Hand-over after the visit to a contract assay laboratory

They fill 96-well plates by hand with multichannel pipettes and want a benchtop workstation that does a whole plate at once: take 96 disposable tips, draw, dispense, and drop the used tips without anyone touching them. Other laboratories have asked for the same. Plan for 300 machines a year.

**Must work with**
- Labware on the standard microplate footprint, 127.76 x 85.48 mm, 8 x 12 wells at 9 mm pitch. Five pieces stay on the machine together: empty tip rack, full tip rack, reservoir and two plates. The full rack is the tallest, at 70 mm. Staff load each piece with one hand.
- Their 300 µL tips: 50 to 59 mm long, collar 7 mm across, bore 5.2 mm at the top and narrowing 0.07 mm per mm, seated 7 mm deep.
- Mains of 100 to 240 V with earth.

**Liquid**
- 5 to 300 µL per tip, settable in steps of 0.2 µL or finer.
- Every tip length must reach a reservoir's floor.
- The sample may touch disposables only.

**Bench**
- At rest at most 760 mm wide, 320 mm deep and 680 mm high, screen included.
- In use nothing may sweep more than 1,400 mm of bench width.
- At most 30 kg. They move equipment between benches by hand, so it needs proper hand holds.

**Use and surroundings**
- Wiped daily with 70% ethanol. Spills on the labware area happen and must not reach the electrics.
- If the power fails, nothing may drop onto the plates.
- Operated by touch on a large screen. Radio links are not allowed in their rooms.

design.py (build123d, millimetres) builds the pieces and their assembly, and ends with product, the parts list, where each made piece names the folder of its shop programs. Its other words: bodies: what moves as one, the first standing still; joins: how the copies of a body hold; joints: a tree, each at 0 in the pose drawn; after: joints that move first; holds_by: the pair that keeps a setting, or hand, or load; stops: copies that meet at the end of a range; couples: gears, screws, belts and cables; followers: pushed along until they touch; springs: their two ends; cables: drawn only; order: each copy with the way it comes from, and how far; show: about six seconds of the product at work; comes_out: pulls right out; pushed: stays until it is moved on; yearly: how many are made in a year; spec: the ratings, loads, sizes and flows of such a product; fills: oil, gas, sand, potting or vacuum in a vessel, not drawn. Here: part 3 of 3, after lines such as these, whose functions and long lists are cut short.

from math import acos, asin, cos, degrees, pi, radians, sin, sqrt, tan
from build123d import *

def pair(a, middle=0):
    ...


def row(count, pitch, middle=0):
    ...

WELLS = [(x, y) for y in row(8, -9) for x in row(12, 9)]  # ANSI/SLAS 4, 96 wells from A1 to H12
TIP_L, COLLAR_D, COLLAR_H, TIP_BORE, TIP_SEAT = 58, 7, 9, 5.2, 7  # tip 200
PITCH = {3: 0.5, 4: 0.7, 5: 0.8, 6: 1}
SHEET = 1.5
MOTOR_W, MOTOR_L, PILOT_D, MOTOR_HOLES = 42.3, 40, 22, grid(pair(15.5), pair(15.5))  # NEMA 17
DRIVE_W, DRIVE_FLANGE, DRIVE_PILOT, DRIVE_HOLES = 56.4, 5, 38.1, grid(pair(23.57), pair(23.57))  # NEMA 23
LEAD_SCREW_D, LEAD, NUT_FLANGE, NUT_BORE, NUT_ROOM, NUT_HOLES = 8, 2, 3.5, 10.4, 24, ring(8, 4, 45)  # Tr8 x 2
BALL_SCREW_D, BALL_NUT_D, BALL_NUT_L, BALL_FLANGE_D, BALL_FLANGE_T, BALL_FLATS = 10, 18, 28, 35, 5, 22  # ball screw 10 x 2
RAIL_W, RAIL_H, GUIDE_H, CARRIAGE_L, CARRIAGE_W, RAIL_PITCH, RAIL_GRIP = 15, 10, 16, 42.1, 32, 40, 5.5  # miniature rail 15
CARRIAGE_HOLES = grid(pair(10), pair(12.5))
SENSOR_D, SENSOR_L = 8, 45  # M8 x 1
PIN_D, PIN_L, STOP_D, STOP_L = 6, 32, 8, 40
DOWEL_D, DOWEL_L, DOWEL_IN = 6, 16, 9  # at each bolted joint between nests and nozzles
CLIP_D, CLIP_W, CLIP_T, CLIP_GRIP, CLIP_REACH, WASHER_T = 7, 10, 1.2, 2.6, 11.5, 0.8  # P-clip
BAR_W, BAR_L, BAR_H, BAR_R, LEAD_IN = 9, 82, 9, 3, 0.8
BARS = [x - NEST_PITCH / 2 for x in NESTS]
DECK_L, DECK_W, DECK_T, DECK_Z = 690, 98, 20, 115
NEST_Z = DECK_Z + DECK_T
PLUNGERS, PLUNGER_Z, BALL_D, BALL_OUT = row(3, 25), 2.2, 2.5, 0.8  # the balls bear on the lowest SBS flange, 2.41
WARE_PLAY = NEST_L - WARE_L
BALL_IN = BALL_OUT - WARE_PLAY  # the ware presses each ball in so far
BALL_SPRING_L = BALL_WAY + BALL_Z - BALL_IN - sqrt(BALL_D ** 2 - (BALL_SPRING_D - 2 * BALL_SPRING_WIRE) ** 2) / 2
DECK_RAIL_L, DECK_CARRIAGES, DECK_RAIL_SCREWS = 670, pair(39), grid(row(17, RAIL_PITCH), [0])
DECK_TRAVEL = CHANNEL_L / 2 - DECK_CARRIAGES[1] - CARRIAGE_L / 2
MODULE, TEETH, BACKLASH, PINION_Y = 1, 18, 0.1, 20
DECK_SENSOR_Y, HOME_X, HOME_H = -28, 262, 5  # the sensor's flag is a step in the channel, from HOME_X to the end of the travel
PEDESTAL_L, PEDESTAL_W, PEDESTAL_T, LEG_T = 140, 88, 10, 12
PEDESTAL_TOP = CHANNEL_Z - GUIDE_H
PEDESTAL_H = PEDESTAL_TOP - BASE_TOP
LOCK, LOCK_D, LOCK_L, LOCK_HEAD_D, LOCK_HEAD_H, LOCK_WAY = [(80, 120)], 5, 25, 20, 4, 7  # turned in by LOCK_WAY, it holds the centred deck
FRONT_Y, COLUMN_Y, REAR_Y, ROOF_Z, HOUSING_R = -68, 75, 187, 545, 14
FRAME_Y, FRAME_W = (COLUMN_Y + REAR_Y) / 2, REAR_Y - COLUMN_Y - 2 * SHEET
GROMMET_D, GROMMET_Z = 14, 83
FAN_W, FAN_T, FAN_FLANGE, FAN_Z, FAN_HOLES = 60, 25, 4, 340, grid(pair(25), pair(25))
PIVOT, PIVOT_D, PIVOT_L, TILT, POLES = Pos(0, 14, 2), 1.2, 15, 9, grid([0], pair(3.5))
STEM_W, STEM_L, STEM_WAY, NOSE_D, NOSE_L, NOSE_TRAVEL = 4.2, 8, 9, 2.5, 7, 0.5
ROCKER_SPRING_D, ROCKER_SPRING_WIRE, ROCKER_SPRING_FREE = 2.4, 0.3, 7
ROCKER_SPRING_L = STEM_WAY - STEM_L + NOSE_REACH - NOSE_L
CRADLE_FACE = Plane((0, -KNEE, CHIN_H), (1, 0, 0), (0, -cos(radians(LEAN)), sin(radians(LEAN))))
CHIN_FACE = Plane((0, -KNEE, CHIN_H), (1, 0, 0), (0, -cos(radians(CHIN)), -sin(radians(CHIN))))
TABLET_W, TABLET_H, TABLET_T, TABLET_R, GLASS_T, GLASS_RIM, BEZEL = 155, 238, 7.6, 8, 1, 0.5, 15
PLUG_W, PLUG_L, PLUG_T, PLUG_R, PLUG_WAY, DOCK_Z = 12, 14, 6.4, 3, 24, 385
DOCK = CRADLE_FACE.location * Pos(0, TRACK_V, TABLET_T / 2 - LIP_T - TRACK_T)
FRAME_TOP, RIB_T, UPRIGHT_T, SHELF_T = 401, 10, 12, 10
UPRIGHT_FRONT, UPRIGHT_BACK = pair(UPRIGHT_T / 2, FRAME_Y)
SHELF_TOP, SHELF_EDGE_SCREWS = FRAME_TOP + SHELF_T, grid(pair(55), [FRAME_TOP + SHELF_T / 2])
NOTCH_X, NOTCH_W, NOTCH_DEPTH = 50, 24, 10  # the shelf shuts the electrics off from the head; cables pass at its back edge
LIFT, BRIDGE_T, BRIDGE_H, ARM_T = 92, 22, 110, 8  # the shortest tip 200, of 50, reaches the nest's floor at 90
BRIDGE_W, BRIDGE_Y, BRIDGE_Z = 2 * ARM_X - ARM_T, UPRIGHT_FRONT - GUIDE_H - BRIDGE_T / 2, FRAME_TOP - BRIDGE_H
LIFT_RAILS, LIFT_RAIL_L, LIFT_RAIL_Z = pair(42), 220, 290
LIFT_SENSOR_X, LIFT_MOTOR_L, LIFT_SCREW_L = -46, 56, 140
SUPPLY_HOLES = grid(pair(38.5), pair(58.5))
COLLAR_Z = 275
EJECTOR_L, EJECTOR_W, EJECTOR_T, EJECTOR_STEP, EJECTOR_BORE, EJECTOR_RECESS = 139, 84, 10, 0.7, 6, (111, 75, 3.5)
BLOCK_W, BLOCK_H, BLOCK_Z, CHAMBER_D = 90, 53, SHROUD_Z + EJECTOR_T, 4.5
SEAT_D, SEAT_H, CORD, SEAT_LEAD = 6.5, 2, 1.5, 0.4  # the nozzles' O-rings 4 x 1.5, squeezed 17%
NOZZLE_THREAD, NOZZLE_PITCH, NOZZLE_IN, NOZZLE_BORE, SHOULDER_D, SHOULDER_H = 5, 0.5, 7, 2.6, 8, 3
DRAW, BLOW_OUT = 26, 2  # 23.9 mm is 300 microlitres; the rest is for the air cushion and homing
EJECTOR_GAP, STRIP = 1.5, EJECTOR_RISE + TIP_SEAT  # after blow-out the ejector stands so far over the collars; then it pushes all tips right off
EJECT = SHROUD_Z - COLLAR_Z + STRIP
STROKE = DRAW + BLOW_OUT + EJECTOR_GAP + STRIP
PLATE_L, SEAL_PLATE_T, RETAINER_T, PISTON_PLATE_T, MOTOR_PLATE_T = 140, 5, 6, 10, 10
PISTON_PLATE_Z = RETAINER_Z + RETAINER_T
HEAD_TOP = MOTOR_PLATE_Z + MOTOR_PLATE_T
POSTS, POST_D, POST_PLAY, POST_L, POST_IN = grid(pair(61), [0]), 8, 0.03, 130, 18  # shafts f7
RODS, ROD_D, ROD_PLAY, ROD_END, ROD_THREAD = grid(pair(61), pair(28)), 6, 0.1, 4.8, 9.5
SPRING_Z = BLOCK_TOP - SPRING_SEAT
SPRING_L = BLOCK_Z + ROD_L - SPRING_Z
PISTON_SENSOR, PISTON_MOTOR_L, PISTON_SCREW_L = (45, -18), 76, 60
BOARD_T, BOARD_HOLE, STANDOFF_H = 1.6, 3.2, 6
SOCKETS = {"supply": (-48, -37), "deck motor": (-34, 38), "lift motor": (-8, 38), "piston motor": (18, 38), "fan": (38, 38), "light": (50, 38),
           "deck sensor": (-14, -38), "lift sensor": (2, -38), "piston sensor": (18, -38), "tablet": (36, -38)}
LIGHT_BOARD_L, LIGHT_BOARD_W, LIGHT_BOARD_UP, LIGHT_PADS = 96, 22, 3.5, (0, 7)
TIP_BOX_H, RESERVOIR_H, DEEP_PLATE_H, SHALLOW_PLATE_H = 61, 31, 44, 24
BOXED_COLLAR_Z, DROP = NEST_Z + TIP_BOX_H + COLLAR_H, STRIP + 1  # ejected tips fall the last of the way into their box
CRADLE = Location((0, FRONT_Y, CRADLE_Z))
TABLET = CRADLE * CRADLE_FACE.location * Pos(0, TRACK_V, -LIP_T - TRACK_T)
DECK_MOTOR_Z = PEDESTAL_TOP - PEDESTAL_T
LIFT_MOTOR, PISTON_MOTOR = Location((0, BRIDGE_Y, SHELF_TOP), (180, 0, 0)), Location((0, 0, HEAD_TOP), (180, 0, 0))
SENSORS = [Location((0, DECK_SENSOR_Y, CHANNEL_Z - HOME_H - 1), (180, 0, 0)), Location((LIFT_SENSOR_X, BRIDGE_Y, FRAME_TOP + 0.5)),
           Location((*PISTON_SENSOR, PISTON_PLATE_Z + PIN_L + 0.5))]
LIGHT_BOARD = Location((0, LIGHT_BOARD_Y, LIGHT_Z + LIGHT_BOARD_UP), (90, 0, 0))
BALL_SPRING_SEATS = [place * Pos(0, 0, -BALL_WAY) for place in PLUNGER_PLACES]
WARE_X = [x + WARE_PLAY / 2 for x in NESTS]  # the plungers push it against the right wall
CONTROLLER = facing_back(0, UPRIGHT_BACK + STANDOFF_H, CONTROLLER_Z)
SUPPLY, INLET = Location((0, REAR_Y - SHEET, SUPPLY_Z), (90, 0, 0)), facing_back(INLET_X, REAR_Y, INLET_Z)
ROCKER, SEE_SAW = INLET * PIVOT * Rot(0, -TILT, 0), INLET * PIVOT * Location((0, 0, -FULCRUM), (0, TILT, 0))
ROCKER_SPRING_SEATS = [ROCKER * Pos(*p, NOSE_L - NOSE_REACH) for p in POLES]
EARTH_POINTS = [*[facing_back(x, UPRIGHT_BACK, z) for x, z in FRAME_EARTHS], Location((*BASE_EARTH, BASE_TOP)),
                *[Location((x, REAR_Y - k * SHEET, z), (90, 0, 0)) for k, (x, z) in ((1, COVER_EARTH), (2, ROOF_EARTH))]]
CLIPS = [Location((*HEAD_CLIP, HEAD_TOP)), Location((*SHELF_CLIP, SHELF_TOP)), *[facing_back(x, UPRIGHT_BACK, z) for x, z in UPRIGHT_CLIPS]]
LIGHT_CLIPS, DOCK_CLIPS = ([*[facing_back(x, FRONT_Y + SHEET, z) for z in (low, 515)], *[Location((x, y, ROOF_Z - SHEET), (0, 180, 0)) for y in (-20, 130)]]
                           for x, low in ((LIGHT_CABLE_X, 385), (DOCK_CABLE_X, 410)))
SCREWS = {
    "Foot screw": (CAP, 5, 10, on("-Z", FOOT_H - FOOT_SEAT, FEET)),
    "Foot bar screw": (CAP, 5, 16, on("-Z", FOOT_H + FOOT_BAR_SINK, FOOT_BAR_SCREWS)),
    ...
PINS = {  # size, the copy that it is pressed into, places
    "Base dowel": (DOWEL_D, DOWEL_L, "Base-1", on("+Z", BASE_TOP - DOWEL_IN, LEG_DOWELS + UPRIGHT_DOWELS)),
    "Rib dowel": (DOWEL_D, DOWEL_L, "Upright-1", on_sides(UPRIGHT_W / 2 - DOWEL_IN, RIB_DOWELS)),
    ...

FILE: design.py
def each(*names):
    """All copies of these pieces."""
    counts = {"Nest bar": 5, "Ball plunger": 15, "Plunger ball": 15, "Plunger spring": 15, "Adhesive clip": 8, **{name: len(entry[3]) for name, entry in (SCREWS | PINS).items()},
              **dict.fromkeys(("Foot", "Lift carriage", "Push rod", "Ejector spring", "Rod washer", "Insert", "Controller standoff", "Fan nut", "Supply washer"), 4),
              **dict.fromkeys(("Toothed washer", "Earth terminal"), len(EARTH_POINTS)), **dict.fromkeys(("Rocker plunger", "Rocker spring", "Contact blade"), len(POLES)),
              **dict.fromkeys(("Nozzle", "Nozzle seal", "Piston seal", "Piston", "Tip", "Spare tip"), len(WELLS)),
              **dict.fromkeys(("Deck carriage", "Rib", "Lift rail", "Stop pin", "Arm", "Bush", "Guide post", "Clinch nut", "Light standoff", "Tip box", "Foot bar"), 2)}
    return [copy for name in names for copy in ([name] if name[-1].isdigit() else [f"{name}-{k + 1}" for k in range(counts.get(name, 1))])]


def put(way, travel, *names, **more):
    direction = [float(way[0] + "1") * (way[1] == axis) for axis in "XYZ"]
    return {"put": [names[0]] if names[0][0] == "@" else each(*names), "from": direction, "travel": travel, **more}


def stack(way, names, *numbers):
    """These copies of each piece, one piece after the other."""
    return [put(way, 12, *[f"{name}-{k}" for k in numbers]) for name in names]


def both_sides(travel, name):
    copies = each(name)
    return put("-X", travel, *copies[:len(copies) // 2]), put("+X", travel, *copies[len(copies) // 2:])


def group(name, first, *steps):
    return {"group": name, "steps": [{"put": each(first)}, *steps]}


def made(material, finish, *names):
    return {name: {"folder": name.lower().replace(" ", "_"), "material": material, "finish": finish} for name in names}


def bought(name, material, finish, grams, **more):
    return {"bought": name, "material": material, "finish": finish, "grams": grams, **more}


def thread(male, d, pitch, points, start, end):
    return [{"male": male, "d": d, "pitch": pitch, "from": [*p, start], "to": [*p, end]} for p in points]


def slide(name, on_body, at, axis, travel, **more):
    return {"name": name, "type": "slide", "on": on_body, "moves": name, "at": at, "axis": axis, "range": travel, **more}


def hinge(name, on_body, at, axis, travel, **more):
    return {**slide(name, on_body, at, axis, travel, **more), "type": "hinge"}


def spot(place, *point):
    return list((place * Pos(*point)).position)


def cable(d, finish, *points):
    """Through these points; each is (x, y, z) on the frame, or (body, (x, y, z))."""
    points = [p if isinstance(p[0], str) else ("frame", p) for p in points]
    ends = [points[0], *points, points[-1]]
    return {"d": d, "finish": finish, "through": [[body, list(p), list((Vector(*b[1]) - Vector(*a[1])).normalized())] for a, (body, p), b in zip(ends, points, ends[2:])]}


def to_socket(name):
    return [spot(CONTROLLER, *SOCKETS[name], BOARD_T + height) for height in (22, 0)]


def to_supply_block(aside):
    x, y = SOCKETS["supply"]
    return [spot(CONTROLLER, x + aside, y - out, BOARD_T + 4) for out in (14, 4.5)]


def in_clip(k, aside):
    return [spot(CLIPS[k], aside - CLIP_REACH, y, CLIP_T + CLIP_D / 2) for y in pair(CLIP_W / 2)]


def pedestal_way(x):
    return (x, COLUMN_Y, GROMMET_Z), (x, FRAME_Y, GROMMET_Z), (30, 150 - x, 87), (70 - x, 145, 115), *in_clip(2, x), *in_clip(3, x), (78 - x, 165, 300)


def in_notch(x):
    """Down past the shelf's back edge."""
    return [(x, REAR_Y - SHEET - NOTCH_DEPTH / 2, z) for z in (SHELF_TOP + 4, FRAME_TOP - 4)]


def under_roof(clips):
    return [spot(place, 0, y, 3.1) for place in clips for y in pair(3)]


def head_way(x):
    """A free loop between the clips on head and shelf."""
    return *[("lift", p) for p in in_clip(0, x)], ("lift", (42 + x, 55, HEAD_TOP + 36)), (49 + x, 92, SHELF_TOP + 22), *in_clip(1, x), (50 + x, 160, SHELF_TOP + 12), *in_notch(NOTCH_X + x)


def seating(act, body, height, start, end, curve):
    return {"act": act, "joint": body, "from": start, "to": end, "grip": WARE[body], "at": [WARE_X[list(WARE).index(body)], 0, NEST_Z + height - 6], "hold": "Base-1",
            "by": [*[[ball, WARE[body]] for ball in BALLS[body]], [WARE[body], WALLS[body]], *SLEEVES[body]], "curve": curve, "source": "worked"}


def terminal(k, out=0):
    return spot(SUPPLY, row(7, 9.5)[k], -71 - out, 19.5 + out / 3)


ORIGIN = [(0, 0)]
ALUMINIUM, SHEET_ALUMINIUM, STEEL, STAINLESS = "aluminium 6061-T6", "aluminium 5052-H32", "steel DC01", "stainless steel 303"
DECK_GUIDE, LIFT_GUIDE = (f"profile rail and carriage miniature 15, standard, {length} long, 4.61 kN" for length in (DECK_RAIL_L, LIFT_RAIL_L))
# Seating 96 tips takes up to 1900 N, or 0.7 N m. In travel the motor has a tenth of its current, and the driver's stall output stops it.
# Without current its detent (40 N mm) holds the head (20 N mm), which can then be lifted by hand.
LIFT_DRIVE = f"NEMA 23 x {LIFT_MOTOR_L} stepper motor with thrust bearings, ball screw {BALL_SCREW_D} x {LEAD} x {LIFT_SCREW_L} and nut, 1.2 N m, 2 A, 2400 N"
# The greased seals drag 200 N, and 520 N at breakaway; in ejecting, the springs add 56 N and 16 tips 240 N.
PISTON_DRIVE = f"NEMA 23 x {PISTON_MOTOR_L} stepper motor with lead screw Tr8 x 2 x {PISTON_SCREW_L} and nut, 1.9 N m, 2 A, 900 N"
DECK_DRIVE, PLUNGER = "NEMA 17 x 40 stepper motor with D shaft 5, 0.42 N m, 1.7 A", "ball plunger M4 x 9, slot, stainless steel, with locking patch, 4 to 9 N"
COMPUTER = "10 inch tablet computer with USB-C port"  # charged by the controller, and linked to it, through the plug in the cradle
MAINS = f"IEC appliance inlet C14 with fuse and two-pole rocker switch, 10 A, snap-in, 1.5 mm panel, rocker 3 N on springs of 1.1 N/mm, free length {ROCKER_SPRING_FREE} mm"  # fuse 5 x 20, T 2.5 A
STANDOFF = bought("brass standoff M3 x 6 with stud", "brass", "brass", 1.3,
                  threads=thread(True, 3, 0.5, ORIGIN, 0, -6) + thread(False, 3, 0.5, ORIGIN, STANDOFF_H, 1.5))
TIP = bought("pipette tip 300 microlitres", "PP medical", "#ececec plastic", 0.35, prop=True)
TURN, ROLL = 360 / LEAD, degrees(2 / (MODULE * TEETH))  # motor degrees a millimetre
WARE = {"empty box": "Tip box-1", "full box": "Tip box-2", "deep plate": "Deep-well plate-1", "reservoir": "Reservoir-1", "shallow plate": "Shallow plate-1"}
BALLS, SLEEVES = ({body: each(name)[3 * k:3 * k + 3] for k, body in enumerate(WARE)} for name in ("Plunger ball", "Ball plunger"))
WALLS = dict(zip(WARE, each("Nest bar", "Deck")[1:]))  # what the balls push the ware against
OPEN_NESTS = ("empty box", "shallow plate")  # with the deck centred, only these lie clear of the head, so that their ware lifts right away
TIPS = {f"tips {k + 1}": each("Tip")[k::12] + each("Tip")[11 - k::12] for k in range(6)}  # the two columns under each step of the ejector
EJECTED = {body: TIP_SEAT + k * EJECTOR_STEP for k, body in enumerate(TIPS)}  # how far the ejector has pushed each group at the stroke's end
DOWNWARD, UPWARD = [0, 0, -1], [0, 0, 1]
SEATING = 1900  # newtons, for 96 tips
LUGS = [spot(place, 0, -16.5, 2.2) for place in EARTH_POINTS]

pieces = {
    **made(ALUMINIUM, "aluminium", "Base", "Foot bar", "Pedestal", "Deck", "Nest bar", "Cylinder block", "Seal plate", "Retainer", "Piston plate", "Nut tower", "Motor plate", "Ejector"),
    **made(ALUMINIUM, "black anodised aluminium", "Rib", "Upright", "Shelf", "Bridge", "Arm"),
    **made("aluminium 6063-T6", "aluminium", "Apron"), **made(SHEET_ALUMINIUM, "aluminium", "Pedestal cover"),
    **made("steel C45", "blackened steel", "Rack"), **made("brass C360", "brass", "Pinion"),
    **made(STAINLESS, "stainless steel", "Nozzle", "Push rod"), **made("stainless steel 304", "stainless steel", "Piston", "Ejector spring"),
    **made(STEEL, "#9a9899 paint", "Shroud", "Shroud floor"), **made(STEEL, "#c9cacf paint", "Column face"),
    **made(SHEET_ALUMINIUM, "#f2f2f2 paint", "Housing", "Roof", "Rear cover"),
    **made("ABS", "#626262 paint", "Cradle"), **made("PET", "#18b4e6 plastic", "Light bar"), **made("FR4", "green plastic", "Controller", "Light board"),
    **made("rubber EPDM", "black rubber", "Kerb"),
    **{name: {"bought": f"{standard} M{d}x{length}"} for name, (standard, d, length, _) in SCREWS.items()},
    **{name: bought(f"hardened dowel pin {d} m6 x {length}, steel, ISO 8734", "hardened steel, 60 HRC", "ground steel", round(d * d * length / 162, 1))
       for name, (d, length, *_) in PINS.items()},
    "Head dowel": bought(f"hardened dowel pin {DOWEL_D} m6 x {DOWEL_L} with pulling thread M4, steel, ISO 8735", "hardened steel, 60 HRC", "ground steel", 3),
    "Foot": bought("rubber foot 30 x 18 with moulded-in washer, screw hole M5", "rubber", "black rubber", 12),
    "Deck lock": bought(f"flat knurled thumb screw M{LOCK_D} x {LOCK_L}, stainless steel, with locking patch", STAINLESS, "stainless steel", 14,
                        threads=thread(True, LOCK_D, PITCH[LOCK_D], ORIGIN, -LOCK_L, 0)),
    "Deck rail": bought(DECK_GUIDE, "bearing steel", "ground steel", 710), "Lift rail": bought(LIFT_GUIDE, "bearing steel", "ground steel", 230),
    "Deck carriage": bought(DECK_GUIDE, "bearing steel", "ground steel", 59, threads=thread(False, 3, 0.5, CARRIAGE_HOLES, GUIDE_H, GUIDE_H - 4)),
    "Lift carriage": bought(LIFT_GUIDE, "bearing steel", "ground steel", 59, threads=thread(False, 3, 0.5, CARRIAGE_HOLES, GUIDE_H, GUIDE_H - 4)),
    "Deck motor": bought(DECK_DRIVE, "laminated steel", "black paint", 276, threads=thread(False, 3, 0.5, MOTOR_HOLES, 0, -4.5)),
    "Deck motor shaft": bought(DECK_DRIVE, STAINLESS, "ground steel", 4),
    "Lift motor": bought(LIFT_DRIVE, "laminated steel", "black paint", 720), "Piston motor": bought(PISTON_DRIVE, "laminated steel", "black paint", 1050),
    "Lift lead screw": bought(LIFT_DRIVE, "bearing steel", "rolled steel", 80, threads=thread(True, BALL_SCREW_D, LEAD, ORIGIN, 3, LIFT_SCREW_L)),
    "Lift nut": bought(LIFT_DRIVE, "bearing steel", "ground steel", 50, threads=thread(False, BALL_SCREW_D, LEAD, ORIGIN, BALL_FLANGE_T - BALL_NUT_L, BALL_FLANGE_T)),
    "Piston lead screw": bought(PISTON_DRIVE, "stainless steel 304", "rolled steel", 20, threads=thread(True, LEAD_SCREW_D, LEAD, ORIGIN, 3, PISTON_SCREW_L)),
    "Piston nut": bought(PISTON_DRIVE, "brass", "brass", 14, threads=thread(False, LEAD_SCREW_D, LEAD, ORIGIN, -10, 5)),
    "Ball plunger": bought(PLUNGER, STAINLESS, "stainless steel", 0.7, threads=thread(True, 4, 0.7, ORIGIN, -BAR_W, 0)),
    "Plunger ball": bought(PLUNGER, "stainless steel 440C, hardened", "stainless steel", 0.06),
    "Plunger spring": bought(PLUNGER, "stainless spring steel 301", "stainless steel", 0.04),
    "Stop pin": bought(f"hardened dowel pin {STOP_D} m6 x {STOP_L}, steel, ISO 8734", "hardened steel, 60 HRC", "ground steel", 15.8), "Home pin": {"bought": f"ISO2338 {PIN_D}x{PIN_L}"},
    "Guide post": bought(f"hardened and ground shaft {POST_D} f7 x {POST_L}", "stainless steel 440C", "ground steel", 51),
    "Bush": bought("flanged sintered bush 8 x 12 x 12, flange 16 x 2", "sintered bronze", "bronze", 6),
    **dict.fromkeys(("Nozzle seal", "Piston seal"), {"bought": "ORING 4x1.5", "material": "rubber FKM"}),  # fitted with a film of PFPE grease
    **dict.fromkeys(("Rod washer", "Clip washer"), {"bought": "ISO7089 M4"}), **dict.fromkeys(("Fan nut", "Earth nut"), {"bought": "ISO4032 M4"}),
    "Supply washer": {"bought": "ISO7089 M3"}, "Sensor nut": {"bought": "ISO4035 M8x1"}, "Earth stud": {"bought": "STUD M4x10"},
    "Toothed washer": bought("toothed lock washer M4, DIN 6797, 4.3 x 8 x 0.5", "spring steel", "zinc steel", 0.1),  # drawn plain
    "Cable clip": bought("nylon P-clip 7 mm, 10 wide, M4, black", "pa6", "black plastic", 0.7, flexible=True),
    "Adhesive clip": bought("self-adhesive cable clip 3 mm, base 13 x 13", "pa6", "white plastic", 0.4),
    "Clinch nut": {"bought": "CLINCH M3"}, "Insert": {"bought": "INSERT M3x4"}, "Light standoff": STANDOFF, "Controller standoff": STANDOFF,
    "Home sensor": bought("inductive sensor M8 x 45, flush, 2 mm on all metals, PNP 24 V, with lead", "brass", "nickel", 15, threads=thread(True, SENSOR_D, 1, ORIGIN, 0, SENSOR_L)),
    "Grommet": bought("cable grommet 14 x 10 for 1.5 mm sheet", "rubber", "black rubber", 1),
    "Power supply": bought("caged power supply 100-240 V to 24 V 150 W, 159 x 97 x 30", "aluminium", "aluminium", 480, threads=thread(False, 3, 0.5, SUPPLY_HOLES, 0, 2.5)),
    "Mains inlet": bought(MAINS, "pa6", "black plastic", 27), "Rocker": bought(MAINS, "pc", "red plastic", 1.5),
    "Rocker plunger": bought(MAINS, "pa6", "white plastic", 0.04), "Contact blade": bought(MAINS, "brass, silver-plated", "silver", 0.3),
    "Rocker spring": bought(MAINS, "stainless spring steel 301", "stainless steel", 0.03),
    "Earth terminal": bought("earth ring terminal M4, crimped", "copper", "tin", 0.7),
    "Fan": bought("fan 60 x 25, 24 V 2 W, 38 m3/h", "pbt, glass-filled", "black plastic", 64),
    "Tablet": bought(COMPUTER, "aluminium", "aluminium", 380), "Tablet glass": bought(COMPUTER, "glass", "#303032 plastic", 80),
    "Dock plug": bought("USB plug, USB-C, right-angle, moulded on a 3 mm cable, 2 A", "pvc, with a copper cable", "black plastic", 3),
    "Tip box": bought("96-place tip box for automation, ribbed, SBS footprint", "PP", "#2a2a2c plastic", 110, prop=True),
    "Reservoir": bought("single-well reservoir, SBS footprint", "PP medical", "#b5dbe6 plastic", 45, prop=True),
    "Deep-well plate": bought("96 deep-well plate 2.2 ml, SBS footprint", "PP medical", "#dcdcda plastic", 95, prop=True),
    "Shallow plate": bought("96-well plate 0.7 ml, SBS footprint", "PS medical", "clear", 60, prop=True),
    "Tip": {**TIP, "finish": "#2aa3bb plastic"}, "Spare tip": TIP,
}
for name in ("Bar screw", "Ejector screw", "Shroud screw"):  # within reach of splashes
    pieces[name].update(material="stainless steel A2", finish="stainless steel")
pieces["Nozzle"]["threads"] = thread(True, NOZZLE_THREAD, NOZZLE_PITCH, ORIGIN, SEAT_H, NOZZLE_IN)
pieces["Pedestal"]["threads"] = thread(False, SENSOR_D, 1, [(0, DECK_SENSOR_Y)], PEDESTAL_H - PEDESTAL_T, PEDESTAL_H)
pieces["Shelf"]["threads"] = thread(False, SENSOR_D, 1, [(LIFT_SENSOR_X, 0)], 0, SHELF_T)
pieces["Motor plate"]["threads"] = thread(False, SENSOR_D, 1, [PISTON_SENSOR], 0, MOTOR_PLATE_T)
pieces["Cylinder block"]["threads"] = thread(False, NOZZLE_THREAD, NOZZLE_PITCH, WELLS, SEAT_H, NOZZLE_IN + 1)

EARTH_STACK, CLIP_STACK = ("Earth terminal", "Toothed washer", "Earth screw"), ("Cable clip", "Clip washer", "Clip screw")
order = [
    {"put": ["Base-1"]}, put("+Z", 15, "Base dowel"),
    group("deck", "Deck-1", put("-Z", 20, "Deck rail pin"), put("-Z", 30, "Deck rail", "Deck carriage"), put("-Z", 30, "Rack"), put("-Z", 30, "Rack screw"),
          put("-Z", 30, *[copy for copy, (x, _) in zip(each("Deck rail screw"), DECK_RAIL_SCREWS) if abs(x) != RAIL_PITCH]),
          put("-Z", 30, "Deck rail screw-8", "Deck rail screw-10", aside={copy: [x, 0, 0] for copy, x in zip(each("Deck carriage"), DECK_CARRIAGES)}),
          group("bars", "Nest bar", put("-X", 12, "Ball plunger", "Plunger ball", "Plunger spring")), put("+Z", 15, "@bars"), put("+Z", 20, "Bar screw")),
    group("pedestal", "Pedestal-1", put("+Z", 10, "Pedestal pin"), put("-Z", 70, "Deck motor", "Deck motor shaft"), put("+Z", 20, "Deck motor screw"), put("+Z", 20, "Pinion"),
          put("-Y", 8, "Set screw"), put("+Z", 50, "Home sensor-1"), put("-Z", 30, "Sensor nut-1"), put("+Z", 75, "Pedestal cover"), put("+Z", 15, "Cover screw"),
          put("+Z", 20, "Kerb"), put("+Z", 30, "@deck"), put("-Z", 60, "Deck carriage screw")),
    group("column", "Upright-1", put("-Y", 35, "Stop pin", "Lift rail pin"), *both_sides(15, "Rib dowel"),
          put("-Y", 20, "Lift rail"), put("-Y", 20, "Lift rail screw"), put("+Z", 120, "Lift carriage"),
          put("+Y", 10, "Controller standoff"), put("+Y", 10, "Controller"), put("+Y", 12, "Controller screw"),
          *stack("+Y", EARTH_STACK, 1, 2, 3, 4, 5), *stack("+Y", CLIP_STACK, 3, 4),
          group("bridge", "Bridge-1", put("+Y", 10, "Bridge pin"), *both_sides(15, "Arm dowel")), put("-Y", 30, "@bridge"), put("-Y", 30, "Bridge screw"),
          *both_sides(15, "Arm"), *both_sides(20, "Arm screw"), put("+Z", 30, "Lift nut"), put("+Z", 15, "Lift nut screw"), *both_sides(15, "Rib"), *both_sides(25, "Rib screw"),
          group("lift drive", "Shelf-1", put("+Z", 150, "Lift motor", "Lift lead screw"), put("+Z", 70, "Lift motor screw"), put("+Z", 20, "Home sensor-2"), put("+Z", 40, "Sensor nut-2"),
                *stack("+Z", CLIP_STACK, 2)),
          put("+Z", 150, "@lift drive"), put("+Z", 25, "Shelf screw"),
          {"put": ["Column face-1"], "path": [[0, -14, 0], [0, 0, 70], [0, -120, 0]]}, put("-Y", 12, "Column screw"), put("-Y", 10, "Grommet-1")),
    put("+Z", 20, "@pedestal"), {"put": ["@column"], "path": [[0, 0, 12], [0, 240, 0]]}, put("-Y", 20, "Apron"), put("-Z", 25, "Base screw"), put("-Z", 10, "Foot bar"), put("-Z", 35, "Foot bar screw"),
    put("-Z", 10, "Foot"), put("-Z", 25, "Foot screw"), put("-Y", 35, "Deck lock"),
    *stack("+Z", EARTH_STACK, 6),
    # Each ring goes over a sleeve onto its nozzle's neck, and is screwed in with it
    group("nozzles", "Nozzle", put("+Z", 10, "Nozzle seal")),
    group("head", "Cylinder block-1", put("+Z", 20, "Guide post"), put("-Z", 10, "@nozzles"), put("+Z", 5, "Piston seal"),
          put("+Z", 130, "Seal plate"), put("+Z", 15, "Seal plate screw"), put("+Z", 80, "Push rod"), put("-Z", 35, "Ejector"), put("-Z", 20, "Ejector screw"),
          put("+Z", 50, "Ejector spring"), put("+Z", 10, "Rod washer"), put("+Z", 12, "Rod screw"),
          group("pistons", "Retainer-1", put("+Z", 65, "Piston"), group("bushed plate", "Piston plate-1", put("+Z", 20, "Bush", "Home pin")),
                put("+Z", 10, "@bushed plate"), put("+Z", 20, "Retainer screw"),
                put("+Z", 10, "Nut tower"), put("+Z", 20, "Tower screw"), put("+Z", 15, "Piston nut"), put("+Z", 15, "Piston nut screw")),
          put("+Z", 135, "@pistons")),

    put("-Y", 100, "@head"), *both_sides(20, "Head dowel"), *both_sides(20, "Block screw"),
    group("piston drive", "Motor plate-1", put("+Z", 70, "Piston motor", "Piston lead screw"), put("+Z", 90, "Piston motor screw"), put("+Z", 45, "Home sensor-3"),
          put("+Z", 15, "Sensor nut-3"), *stack("+Z", CLIP_STACK, 1)),
    put("+Z", 70, "@piston drive"), put("+Z", 25, "Motor plate screw"),
    group("shroud", "Shroud-1", put("-Z", 10, "Shroud floor")), {"put": ["@shroud"], "path": [[0, 0, -25], [0, -140, 0]]}, put("-Z", 12, "Shroud screw"),
    group("housing", "Housing-1", put("+Z", 30, "Roof"), put("-Y", 5, "Clinch nut"), put("+Y", 12, "Earth stud"), *stack("-Y", EARTH_STACK[:2], 8), put("-Y", 12, "Earth nut-2"),
          *stack("+Y", ["Adhesive clip"], 1, 2, 5, 6), *stack("-Z", ["Adhesive clip"], 3, 4, 7, 8), put("-Y", 10, "Grommet-2"),
          group("cradle", "Cradle-1", put("+Y", 8, "Insert"), {"put": ["Dock plug-1"], "from": list(-CRADLE_FACE.z_dir), "travel": 20},
                {"put": ["Light bar-1"], "from": list(CHIN_FACE.z_dir), "travel": 5}),
          put("-Y", 10, "@cradle"), put("+Y", 10, "Cradle screw", "Light standoff"), put("+Y", 10, "Light board"), put("+Y", 10, "Light board screw")),
    put("+Z", 500, "@housing"), *both_sides(10, "Housing screw"),
    group("rear", "Rear cover-1", put("+Y", 40, "Mains inlet", "Rocker", "Rocker plunger", "Rocker spring", "Contact blade"), put("-Y", 10, "Fan"), *both_sides(12, "Fan nut"),
          put("+Y", 12, "Fan screw", "Cover earth screw"), *stack("-Y", EARTH_STACK[:2], 7), put("-Y", 10, "Earth nut-1"),
          put("-Y", 10, "Power supply"), put("+Y", 5, "Supply washer"), put("+Y", 10, "Supply screw")),
    put("+Y", 45, "@rear"), put("+Y", 12, "Rear screw"),
    {"put": each("Tablet", "Tablet glass"), "from": list(CRADLE_FACE.y_dir), "travel": 160}, put("-Z", 10, "Tip"), put("+Z", 10, *WARE.values()), put("+Z", 55, "Spare tip"),
]

product = {
    "name": "96-channel pipetting workstation",
    "yearly": 300,
    "pieces": pieces,
    "bodies": {
        "frame": ["Base-1"],
        "deck": each("Deck", "Rack", "Deck rail", "Deck rail pin", "Nest bar", "Ball plunger", "Plunger spring", "Deck rail screw", "Rack screw", "Bar screw"),
        **{ball.lower(): [ball] for ball in each("Plunger ball")},
        "deck motor": each("Deck motor shaft", "Pinion", "Set screw"),
        "lift": each("Bridge", "Lift carriage", "Lift nut", "Arm", "Cylinder block", "Nozzle", "Nozzle seal", "Piston seal", "Seal plate", "Guide post", "Motor plate",
                     "Piston motor", "Home sensor-3", "Sensor nut-3", "Shroud", "Shroud floor", "Bridge screw", "Lift nut screw", "Arm screw", "Block screw",
                     "Bridge pin", "Arm dowel", "Head dowel",
                     "Seal plate screw", "Piston motor screw", "Motor plate screw", "Shroud screw", "Cable clip-1", "Clip washer-1", "Clip screw-1"),
        "lift motor": ["Lift lead screw-1"],
        "pistons": each("Piston plate", "Retainer", "Piston", "Bush", "Home pin", "Nut tower", "Piston nut", "Retainer screw", "Tower screw", "Piston nut screw"),
        "piston motor": ["Piston lead screw-1"],
        "ejector": each("Ejector", "Push rod", "Ejector spring", "Rod washer", "Rod screw", "Ejector screw"),
        **TIPS, "tablet": each("Tablet", "Tablet glass"),
        "switch": each("Rocker", "Rocker spring"), "rocker plungers": each("Rocker plunger"), "contact blades": each("Contact blade"),
        **{body: [copy] for body, copy in WARE.items()}, "full box": each("Tip box-2", "Spare tip"),
    },
    "joins": [
        # Screws in metal go in with threadlocker, except at the earth points; it isn't listed as a join
        ["Roof-1", "Housing-1", "weld"], ["Shroud floor-1", "Shroud-1", "weld"],  # TIG, stitched from inside
        ["Light bar-1", "Cradle-1", "glue"], ["Dock plug-1", "Cradle-1", "glue"], ["Kerb-1", "Pedestal cover-1", "glue"], ["Mains inlet-1", "Rear cover-1", "snap"],
        *[[copy, host, "press"] for name, (_, _, host, _) in PINS.items() for copy in each(name)],
        *[[copy, host, "glue"] for copy, host in zip(each("Adhesive clip"), ("Housing-1", "Housing-1", "Roof-1", "Roof-1") * 2)],
        *[[copy, host, "press"] for name, host in (("Stop pin", "Upright-1"), ("Guide post", "Cylinder block-1"), ("Bush", "Piston plate-1"), ("Home pin", "Piston plate-1"),
                                                   ("Clinch nut", "Roof-1"), ("Earth stud", "Roof-1"), ("Insert", "Cradle-1")) for copy in each(name)],  # the inserts are melted in
        *[[copy, "Tip box-2", "rests"] for copy in each("Spare tip")],
    ],
    "joints": [
        hinge("deck motor", "frame", [0, PINION_Y, DECK_MOTOR_Z], UPWARD, pair(DECK_TRAVEL * ROLL)),
        slide("deck", "frame", [0, 0, PEDESTAL_TOP], [-1, 0, 0], pair(DECK_TRAVEL)),
        # The lift's range is for the shortest tips; the long ones that are drawn meet the deep-well plate's floor at 79
        hinge("lift motor", "frame", [0, BRIDGE_Y, SHELF_TOP], UPWARD, [0, LIFT * TURN]),
        slide("lift", "frame", [0, UPRIGHT_FRONT - GUIDE_H, LIFT_RAIL_Z], DOWNWARD, [0, LIFT]),
        hinge("piston motor", "lift", [0, 0, HEAD_TOP], UPWARD, [0, STROKE * TURN], after=EJECTED),
        slide("pistons", "lift", [0, 0, PISTON_PLATE_Z], DOWNWARD, [0, STROKE]),
        slide("ejector", "lift", [0, 0, BLOCK_Z], DOWNWARD, [0, EJECT]),
        *[slide(body, "lift", [0, 0, COLLAR_Z], DOWNWARD, [0, DROP], comes_out=True, holds_by=[tips[0], tips[0].replace("Tip", "Nozzle")]) for body, tips in TIPS.items()],
        slide("tablet", "frame", list(TABLET.position), list(CRADLE_FACE.y_dir), [0, 160], loose=True),
        hinge("switch", "frame", list(ROCKER.position), UPWARD, [0, 2 * TILT], holds_by=["Rocker plunger-1", "Contact blade-1"]),
        hinge("contact blades", "frame", list(SEE_SAW.position), DOWNWARD, [0, 2 * TILT]),
        slide("rocker plungers", "switch", list(ROCKER_SPRING_SEATS[0].position), list(ROCKER.z_axis.direction), [0, NOSE_TRAVEL]),
        *[slide(body, "deck", [x, 0, NEST_Z], UPWARD, [0, 10], **{"loose" if body in OPEN_NESTS else "comes_out": True}) for body, x in zip(WARE, WARE_X)],
        *[slide(ball.lower(), "deck", [x + BAR_W / 2, y, NEST_Z + PLUNGER_Z], [-1, 0, 0], [-BALL_IN, WARE_PLAY],
                **({} if body in OPEN_NESTS else {"after": {body: 10}, "holds_by": [ball, ball.replace("Plunger ball", "Ball plunger")]}))
          for body, x in zip(WARE, BARS) for ball, y in zip(BALLS[body], PLUNGERS)],
    ],
    "stops": [
        {"joint": "deck", "at": DECK_TRAVEL, "between": ["Deck-1", "Deck carriage-2"]}, {"joint": "deck", "at": -DECK_TRAVEL, "between": ["Deck-1", "Deck carriage-1"]},
        {"joint": "lift", "at": 0, "between": ["Bridge-1", "Shelf-1"]}, {"joint": "lift", "at": LIFT, "between": ["Bridge-1", "Stop pin-1"]},
        {"joint": "pistons", "at": 0, "between": ["Nut tower-1", "Motor plate-1"]}, {"joint": "pistons", "at": STROKE, "between": ["Retainer-1", "Seal plate-1"]},
        {"joint": "ejector", "at": 0, "between": ["Ejector-1", "Cylinder block-1"]},
        *[{"joint": ball.lower(), "at": -BALL_IN, "between": [ball, sleeve]} for ball, sleeve in zip(each("Plunger ball"), each("Ball plunger"))],
    ],
    "couples": [
        {"follows": "deck", "drive": "deck motor", "ratio": 1 / ROLL, "between": ["Rack-1", "Pinion-1"]},
        {"follows": "lift", "drive": "lift motor", "ratio": 1 / TURN, "between": ["Lift nut-1", "Lift lead screw-1"]},
        {"follows": "pistons", "drive": "piston motor", "ratio": 1 / TURN, "between": ["Piston nut-1", "Piston lead screw-1"]},
    ],
    "followers": [
        {"joint": "ejector", "between": ["Rod screw-1", "Retainer-1"], "toward": -1},
        *[{"joint": ball.lower(), "between": [ball, WARE[body]], "toward": -1} for body in OPEN_NESTS for ball in BALLS[body]],
        {"joint": "contact blades", "between": ["Contact blade-1", "Rocker-1"], "pushed": True},
        {"joint": "rocker plungers", "between": ["Rocker plunger-1", "Contact blade-1"], "toward": -1},
    ],
    "springs": [
        *[{"copy": copy, "from": ["lift", [*p, SPRING_Z]], "to": ["ejector", [*p, SPRING_Z + SPRING_L]]} for copy, p in zip(each("Ejector spring"), RODS)],
        *[{"copy": copy, "from": ["deck", list(seat.position)], "to": [ball.lower(), spot(seat, 0, 0, BALL_SPRING_L)]}
          for copy, ball, seat in zip(each("Plunger spring"), each("Plunger ball"), BALL_SPRING_SEATS)],
        *[{"copy": copy, "from": ["rocker plungers", list(seat.position)], "to": ["switch", spot(seat, 0, 0, ROCKER_SPRING_L)]}
          for copy, seat in zip(each("Rocker spring"), ROCKER_SPRING_SEATS)],
    ],
    "cables": [
        cable(2.4, "brown plastic", spot(INLET, -4, 14, -32), (-36, 150, 107), terminal(0, 12), terminal(0)),
        cable(2.4, "blue plastic", spot(INLET, 4, 14, -32), (-42, 146, 95), terminal(1, 16), terminal(1)),
        cable(2.4, "green and yellow plastic", spot(INLET, 0, -11.5, -32), (-62, 146, 79), LUGS[0]),
        cable(2.4, "green and yellow plastic", LUGS[1], (-58, 146, 121), (-52, 143, 93), (-25, 146, 87), terminal(2, 20), terminal(2)),
        cable(2.4, "green and yellow plastic", LUGS[2], (-80, 146, 149), (-80, 146, 75), (-74, 146, 62), LUGS[5]),
        cable(2.4, "green and yellow plastic", LUGS[3], (-76, 154, 177), (-78, 164, 105), (-74, 174, 95), LUGS[6]),
        cable(2.4, "green and yellow plastic", LUGS[4], (-80, 150, 217), (-78, 172, 325), *in_notch(-NOTCH_X - 8), (-44, 180, 499), LUGS[7]),
        cable(2.4, "red plastic", terminal(6), terminal(6, 12), (56, 148, 125), (52, 149, 265), *to_supply_block(-2.5)),
        cable(2.4, "black plastic", terminal(4), terminal(4, 16), (44, 146, 117), (45, 149, 265), *to_supply_block(2.5)),
        cable(4, "black rubber", (0, PINION_Y + MOTOR_W / 2, DECK_MOTOR_Z - 34), (2, 58, 77), *pedestal_way(1.5), (74, 170, 365), *to_socket("deck motor")),
        cable(3, "black rubber", spot(SENSORS[0], 0, 0, SENSOR_L), (-10, -28, 63), (-32, -5, 63), (-28, 48, 73), *pedestal_way(-2), *to_socket("deck sensor")),
        cable(4, "black rubber", spot(LIFT_MOTOR, 0, -DRIVE_W / 2, 6 - LIFT_MOTOR_L), (6, 146, 457), *in_notch(NOTCH_X - 7), *to_socket("lift motor")),
        cable(3, "black rubber", spot(SENSORS[1], 0, 0, SENSOR_L), (-46, 112, 465), (-44, 160, 435), *in_notch(7 - NOTCH_X), (-40, 178, 305), (-20, 176, 297), *to_socket("lift sensor")),
        cable(4, "black rubber", ("lift", spot(PISTON_MOTOR, DRIVE_W / 2, 0, 6 - PISTON_MOTOR_L)), ("lift", (40, -6, 517)), ("lift", (39, -2, 477)), *head_way(-1.5), *to_socket("piston motor")),
        cable(3, "black rubber", ("lift", spot(SENSORS[2], 0, 0, SENSOR_L)), ("lift", (45, -10, 491)), ("lift", (44, 2, 477)), *head_way(2), (44, 180, 305), (10, 178, 293), *to_socket("piston sensor")),
        cable(2.5, "black rubber", (-FAN_W / 2, REAR_Y - SHEET - FAN_FLANGE / 2, FAN_Z + 14), (-36, 178, FAN_Z + 24), *to_socket("fan")),
        cable(2.5, "black rubber", spot(LIGHT_BOARD, *LIGHT_PADS, 0), (-8, -55, 357), *under_roof(LIGHT_CLIPS), (-48, 165, 515), *in_notch(2 - NOTCH_X), *to_socket("light")),
        cable(3, "black rubber", spot(CRADLE * DOCK, 0, -PLUG_L / 2, -PLUG_T / 2), (0, FRONT_Y + 4, DOCK_Z), (-12, -56, DOCK_Z + 4), (-60, -57, DOCK_Z + 10), *under_roof(DOCK_CLIPS),
              (-66, 165, 515), *in_notch(-3 - NOTCH_X), (-50, 176, 320), *to_socket("tablet")),
    ],
    "fills": [{"in": "Reservoir-1", "of": "water", "litres": 0.2}],
    "spec": {
        "size": [DECK_L, None, None], "grams": 25400, "volts": 230, "watts": 180, "range_c": [5, 40],
        "mates": [["Deck-1", "SBS nest"], ["Cylinder block-1", "pitch 9"], ["Nozzle-1", "tip cone 200"]],
        "wetted": ["Tip-1", "Reservoir-1", "Deep-well plate-1", "Shallow plate-1"], "meets": ["water", "ethanol"],
        "work": [
            {"drive": "lift motor", "by": "motor", "out": "lift", "travel": LIFT, "newtons": SEATING, "rated": 1200},
            {"drive": "piston motor", "by": "motor", "out": "pistons", "travel": STROKE, "newtons": 600, "rated": 1900},
            {"drive": "deck motor", "by": "motor", "out": "deck", "travel": 2 * DECK_TRAVEL, "newtons": 10, "rated": 420},
        ],
        "loads": [{"on": "Cylinder block-1", "newtons": SEATING, "way": UPWARD, "at": [0, 0, BLOCK_Z]}, {"on": "Deck-1", "newtons": SEATING, "way": DOWNWARD, "at": [0, 0, NEST_Z]}],
        "acts": [
            {"act": "slide the tablet into its cradle", "joint": "tablet", "from": 160, "to": 0, "grip": "Tablet-1", "at": spot(TABLET, 0, TABLET_H - 8, TABLET_T / 2),
             "hold": "Base-1", "by": [["Tablet-1", "Cradle-1"], "the USB plug's own latch springs"], "curve": [[160, -4.5], [6, -4.5], [1.5, 8], [0, 2]], "source": "worked"},
            {"act": "key press", "joint": "switch", "from": 0, "to": 18, "grip": "Rocker-1", "at": spot(INLET, 7, 14, 5.5), "hold": "Base-1",
             "by": [*map(list, zip(each("Rocker plunger"), each("Contact blade"))), *each("Rocker spring")],
             "curve": [[0, 0], [0.4, 3], [7.3, 2.4], [10.7, -0.1], [17.5, -0.8], [18, 3]], "source": "worked"},
            seating("plate in nest", "shallow plate", SHALLOW_PLATE_H, 10, 0, [[10, -0.6], [3.1, -0.6], [3.05, 19.2], [2.9, 17.3], [2.7, 14.5], [2.6, 13], [2.2, 6.9], [0, 6.9]]),
            seating("tip box in nest", "empty box", TIP_BOX_H, 10, 0, [[10, -1.1], [3.1, -1.1], [3.05, 18.7], [2.9, 16.8], [2.7, 14], [2.6, 12.5], [2.2, 6.4], [0, 6.4]]),
            seating("plate out of nest", "shallow plate", SHALLOW_PLATE_H, 0, 10, [[0, 8.1], [2.2, 8.1], [2.6, 1.8], [3.05, -4.6], [3.1, 0.6], [10, 0.6]]),
        ],
    },
    "order": order,
    "show": [
        {"light": True, "seconds": 0.2},
        {"move": {"deck motor": WARE_X[3] * ROLL, "piston motor": DRAW * TURN}, "seconds": 0.6},
        {"move": {"lift motor": 63 * TURN}, "seconds": 0.6},
        {"move": {"piston motor": 0}, "seconds": 0.5},
        {"move": {"lift motor": 0}, "seconds": 0.5},
        {"move": {"deck motor": WARE_X[2] * ROLL}, "seconds": 0.6},
        {"move": {"lift motor": 66 * TURN}, "seconds": 0.6},
        {"move": {"piston motor": (DRAW + BLOW_OUT) * TURN}, "seconds": 0.5},
        {"move": {"lift motor": 0}, "seconds": 0.5},
        {"move": {"deck motor": WARE_X[0] * ROLL}, "seconds": 0.7},
        {"move": {"lift motor": (COLLAR_Z - BOXED_COLLAR_Z - DROP) * TURN, "piston motor": (STROKE - STRIP) * TURN}, "seconds": 0.6},
        {"move": {"piston motor": STROKE * TURN, **EJECTED}, "seconds": 0.4},
        {"move": dict.fromkeys(TIPS, DROP), "seconds": 0.1},
        {"move": {"piston motor": 0}, "seconds": 0.3},
    ],
}
